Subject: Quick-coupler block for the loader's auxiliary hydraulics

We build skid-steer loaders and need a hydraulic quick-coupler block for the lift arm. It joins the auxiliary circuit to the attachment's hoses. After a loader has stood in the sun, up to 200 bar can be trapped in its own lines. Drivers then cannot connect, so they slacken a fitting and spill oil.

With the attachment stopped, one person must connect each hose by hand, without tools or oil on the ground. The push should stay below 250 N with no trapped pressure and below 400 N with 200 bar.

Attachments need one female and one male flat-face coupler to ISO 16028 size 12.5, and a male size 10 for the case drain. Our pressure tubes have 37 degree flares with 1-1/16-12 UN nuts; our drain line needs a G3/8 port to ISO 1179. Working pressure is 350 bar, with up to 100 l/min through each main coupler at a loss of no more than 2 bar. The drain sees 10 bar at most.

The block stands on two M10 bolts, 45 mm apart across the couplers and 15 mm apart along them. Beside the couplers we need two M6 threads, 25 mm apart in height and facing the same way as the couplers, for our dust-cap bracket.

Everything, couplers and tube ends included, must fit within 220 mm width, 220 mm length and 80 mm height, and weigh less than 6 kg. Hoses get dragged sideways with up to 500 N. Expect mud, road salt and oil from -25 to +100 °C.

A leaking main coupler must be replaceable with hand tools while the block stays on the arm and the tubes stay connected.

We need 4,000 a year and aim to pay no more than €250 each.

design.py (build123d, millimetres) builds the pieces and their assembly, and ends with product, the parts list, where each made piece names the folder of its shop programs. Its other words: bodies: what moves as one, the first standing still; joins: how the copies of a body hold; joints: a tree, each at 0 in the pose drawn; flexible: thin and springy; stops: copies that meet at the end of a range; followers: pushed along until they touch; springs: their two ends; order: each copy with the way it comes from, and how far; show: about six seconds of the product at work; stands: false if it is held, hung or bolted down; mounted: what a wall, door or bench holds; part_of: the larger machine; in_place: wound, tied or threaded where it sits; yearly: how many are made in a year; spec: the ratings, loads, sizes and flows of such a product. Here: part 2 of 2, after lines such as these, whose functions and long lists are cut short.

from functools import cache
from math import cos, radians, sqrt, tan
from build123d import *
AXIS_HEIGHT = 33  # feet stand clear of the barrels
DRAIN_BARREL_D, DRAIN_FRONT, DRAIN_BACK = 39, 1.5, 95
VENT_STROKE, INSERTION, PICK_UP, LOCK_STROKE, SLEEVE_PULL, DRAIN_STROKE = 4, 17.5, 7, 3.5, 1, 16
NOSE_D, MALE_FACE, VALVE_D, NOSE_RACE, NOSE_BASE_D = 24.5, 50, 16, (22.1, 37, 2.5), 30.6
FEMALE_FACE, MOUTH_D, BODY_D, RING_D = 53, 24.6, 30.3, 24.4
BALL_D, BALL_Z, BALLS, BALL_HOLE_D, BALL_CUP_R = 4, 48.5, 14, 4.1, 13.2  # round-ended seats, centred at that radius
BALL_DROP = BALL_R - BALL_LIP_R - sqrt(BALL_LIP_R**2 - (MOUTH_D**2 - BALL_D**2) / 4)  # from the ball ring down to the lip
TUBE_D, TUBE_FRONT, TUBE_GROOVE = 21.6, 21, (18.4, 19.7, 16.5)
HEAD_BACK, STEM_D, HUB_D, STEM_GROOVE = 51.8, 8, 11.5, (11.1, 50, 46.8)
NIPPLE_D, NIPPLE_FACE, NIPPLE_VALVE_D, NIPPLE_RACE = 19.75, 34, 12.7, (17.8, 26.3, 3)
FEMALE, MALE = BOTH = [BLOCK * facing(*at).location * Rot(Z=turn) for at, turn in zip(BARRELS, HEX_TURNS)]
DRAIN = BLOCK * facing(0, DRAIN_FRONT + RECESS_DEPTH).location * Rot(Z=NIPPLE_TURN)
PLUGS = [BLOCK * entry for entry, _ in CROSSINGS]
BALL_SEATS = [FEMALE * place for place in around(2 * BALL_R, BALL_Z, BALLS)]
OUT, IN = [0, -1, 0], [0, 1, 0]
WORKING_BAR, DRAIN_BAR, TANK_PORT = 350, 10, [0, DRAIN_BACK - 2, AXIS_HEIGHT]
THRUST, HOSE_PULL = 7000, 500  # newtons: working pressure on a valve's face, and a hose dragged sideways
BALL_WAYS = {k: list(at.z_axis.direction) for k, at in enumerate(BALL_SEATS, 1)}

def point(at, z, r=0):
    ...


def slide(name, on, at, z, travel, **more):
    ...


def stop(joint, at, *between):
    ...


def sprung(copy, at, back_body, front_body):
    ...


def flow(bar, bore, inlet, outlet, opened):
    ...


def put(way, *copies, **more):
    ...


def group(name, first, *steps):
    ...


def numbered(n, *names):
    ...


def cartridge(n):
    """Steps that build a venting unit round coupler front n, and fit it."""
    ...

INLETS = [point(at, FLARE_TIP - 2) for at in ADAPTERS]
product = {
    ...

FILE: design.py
    "joints": [  # all these round pieces can also spin about their axes
        slide("female slider", "block", FEMALE, 0, [-VENT_STROKE, 0]),
        slide("male slider", "block", MALE, 0, [-VENT_STROKE, 0]),
        slide("male valve", "male slider", MALE, MALE_FACE, [-INSERTION, 0]),
        slide("drain valve", "block", DRAIN, NIPPLE_FACE, [-DRAIN_STROKE, 0]),
        slide("ball ring", "female slider", FEMALE, FEMALE_FACE, [-INSERTION, 0]),
        slide("valve sleeve", "female slider", FEMALE, TUBE_FRONT, [PICK_UP - INSERTION, 0]),
        *[slide(f"ball {k}", "female slider", BALL_SEATS[k - 1], 0, [-BALL_DROP, 0], axis=way) for k, way in BALL_WAYS.items()],
        # Its spring shuts the lock once the balls have dropped; a hand draws it back
        slide("locking sleeve", "female slider", FEMALE, BALL_Z, [-SLEEVE_PULL, LOCK_STROKE], after={"ball ring": -INSERTION}),
    ],
    "followers": [
        {"joint": "valve sleeve", "between": ["Valve sleeve-1", "Ball ring-1"], "toward": 1},
        # The sleeve's ramp presses the balls in; the hose's nose lifts them, and the ring then keeps them up
        *[{"joint": f"ball {k}", "between": [f"Ball-{k}", "Ball ring-1"], "toward": -1} for k in BALL_WAYS],
    ],
    "stops": [
        stop("female slider", 0, "Piston-1", "Bushing-1"), stop("female slider", -VENT_STROKE, "Slider-1", "Bushing-1"),
        stop("male slider", 0, "Piston-2", "Bushing-2"), stop("male slider", -VENT_STROKE, "Slider-2", "Bushing-2"),
        stop("male valve", 0, "Male valve-1", "Nose-1"), stop("male valve", -INSERTION, "Male valve-1", "Valve guide-1"),
        stop("drain valve", 0, "Drain valve-1", "Drain nipple-1"), stop("drain valve", -DRAIN_STROKE, "Drain valve-1", "Retainer-1"),
        stop("ball ring", 0, "Ball ring-1", "Ball body-1"), stop("ball ring", -INSERTION, "Ball ring-1", "Guide tube-1"),
        stop("valve sleeve", 0, "Valve sleeve-1", "Stem-1"),
        stop("locking sleeve", -SLEEVE_PULL, "Locking sleeve-1", "Slider-1"),
        stop("locking sleeve", LOCK_STROKE, "Stop ring-1", "Ball body-1"),
    ],
    "springs": [
        sprung("Return spring-1", FEMALE, "block", "female slider"),
        sprung("Return spring-2", MALE, "block", "male slider"),
        sprung("Male valve spring-1", MALE, "male slider", "male valve"),
        sprung("Female valve spring-1", FEMALE, "female slider", "valve sleeve"),
        sprung("Ring spring-1", FEMALE, "female slider", "ball ring"),
        sprung("Sleeve spring-1", FEMALE, "female slider", "locking sleeve"),
        sprung("Drain spring-1", DRAIN, "block", "drain valve"),
    ],
    # Threaded pieces are screwed in, seals stretched or folded into their grooves, the circlip closed with pliers
    # Keys hold slider and stem; a spanner turns the piston, pin spanners holder and rear body, a soft collet the nose,
    # a dummy nose with ball pockets the ball body. The hollow drain nipple takes 60 Nm, the adapters 100.
    "order": [
        {"put": ["Block-1"]},
        *[{"put": [f"Plug-{n}"], "from": list(at.z_axis.direction), "travel": 12} for n, at in enumerate(PLUGS, 1)],
        group("guide tube", "Guide tube-1", *put(IN, *numbered(1, "Valve back-up", "Valve seal", "Socket back-up", "Socket seal"))),
        group("valve unit", "Stem-1", *put(IN, *numbered(1, "Stem back-up", "Stem seal", "Valve sleeve", "Female valve spring"),
                                          "@guide tube", "Stem holder-1")),
        group("front 1", "Ball body-1", *put(OUT, "Sleeve spring-1"),
              *[{"put": [f"Ball-{k}"], "from": way, "travel": 8} for k, way in BALL_WAYS.items()],
              *put(OUT, "Locking sleeve-1", aside={f"Ball-{k}": [-BALL_DROP * v for v in way] for k, way in BALL_WAYS.items()}),
              {"put": ["Stop ring-1"], "in_place": "wound"},  # spiralled into its groove, one end first
              *put(IN, "Ball ring-1", "Ring spring-1", "@valve unit")),  # with the locking sleeve held back
        *cartridge(1),
        group("front 2", "Nose-1", *put(IN, *numbered(2, "Valve back-up", "Valve seal", "Socket back-up", "Socket seal"),
                                       *numbered(1, "Male valve", "Male valve spring", "Valve guide"))),
        *cartridge(2),
        group("nipple", "Drain nipple-1", *put(IN, "Port seal-3"),
              *put(IN, *numbered(1, "Drain seal", "Drain valve", "Drain spring", "Retainer", "Circlip"))),
        *put(OUT, "@nipple"),
        *[group(f"adapter {n}", f"Adapter-{n}", *put(OUT, f"Port seal-{n}")) for n in (1, 2)],
        *put(IN, "@adapter 1", "@adapter 2"),
    ],
    "show": [
        {"move": {"female slider": -VENT_STROKE, "male slider": -VENT_STROKE}, "seconds": 1},
        {"move": {"ball ring": -INSERTION, "male valve": -INSERTION, "drain valve": -DRAIN_STROKE}, "seconds": 1.5},
        {"move": {"locking sleeve": LOCK_STROKE}, "seconds": 0.3},
        {"move": {"female slider": 0, "male slider": 0}, "seconds": 1},
        {"move": {"locking sleeve": -SLEEVE_PULL}, "seconds": 0.7},
        {"move": {"ball ring": 0, "male valve": 0, "drain valve": 0}, "seconds": 1.5},
        {"move": {"locking sleeve": 0}, "seconds": 0.3},
    ],
    "spec": {
        "size": [198, 197, 70],
        "grams": 5000,
        "mates": [["Block-1", "G3/8 port", [0, DRAIN_BACK, AXIS_HEIGHT], IN],
                  # Noses and mouth have the standard's diameters; races and depths of entry are approximate
                  ["Nose-1", "ISO 16028 size 12.5 male"], ["Ball body-1", "ISO 16028 size 12.5 female"],
                  ["Drain nipple-1", "ISO 16028 size 10 male"],
                  *[[f"Adapter-{n}", "ISO 8434-2 37 degree flare, dash 12"] for n in (1, 2)]],
        "loads": [*[{"in": copy, "bar": WORKING_BAR} for copy in numbered(1, "Block", "Bushing", "Slider", "Piston", "Nose",
                                                                         "Rear body", "Valve sleeve", "Guide tube", "Adapter")],
                  *[{"on": copy, "newtons": THRUST, "way": OUT, "at": point(at, z)} for copy, at, z in
                    (("Stem-1", FEMALE, HEAD_BACK), ("Ball body-1", FEMALE, BALL_Z), ("Nose-1", MALE, NOSE_RACE[1]))],
                  *[{"on": copy, "newtons": HOSE_PULL, "way": [0, 0, -1], "at": point(at, z)} for copy, at, z in
                    (("Nose-1", MALE, MALE_FACE), ("Ball body-1", FEMALE, FEMALE_FACE), ("Drain nipple-1", DRAIN, NIPPLE_FACE))]],
        "work": [{"drive": "ball ring", "by": "arm", "out": "valve sleeve", "travel": INSERTION - PICK_UP}],
        "flows": [
            flow(WORKING_BAR, 10, INLETS[0], point(FEMALE, FEMALE_FACE - 1, (VALVE_D + MOUTH_D) / 4),
                 {"ball ring": -INSERTION, "valve sleeve": PICK_UP - INSERTION}),
            flow(WORKING_BAR, 10, INLETS[1], point(MALE, MALE_FACE - 1), {"male valve": -INSERTION}),
            flow(DRAIN_BAR, 6, TANK_PORT, point(DRAIN, NIPPLE_FACE - 1), {"drain valve": -DRAIN_STROKE}),
            *[flow(WORKING_BAR, 0.5, inlet, TANK_PORT, {joint: -VENT_STROKE})
              for inlet, joint in zip(INLETS, ("female slider", "male slider"))],
        ],
    },
}
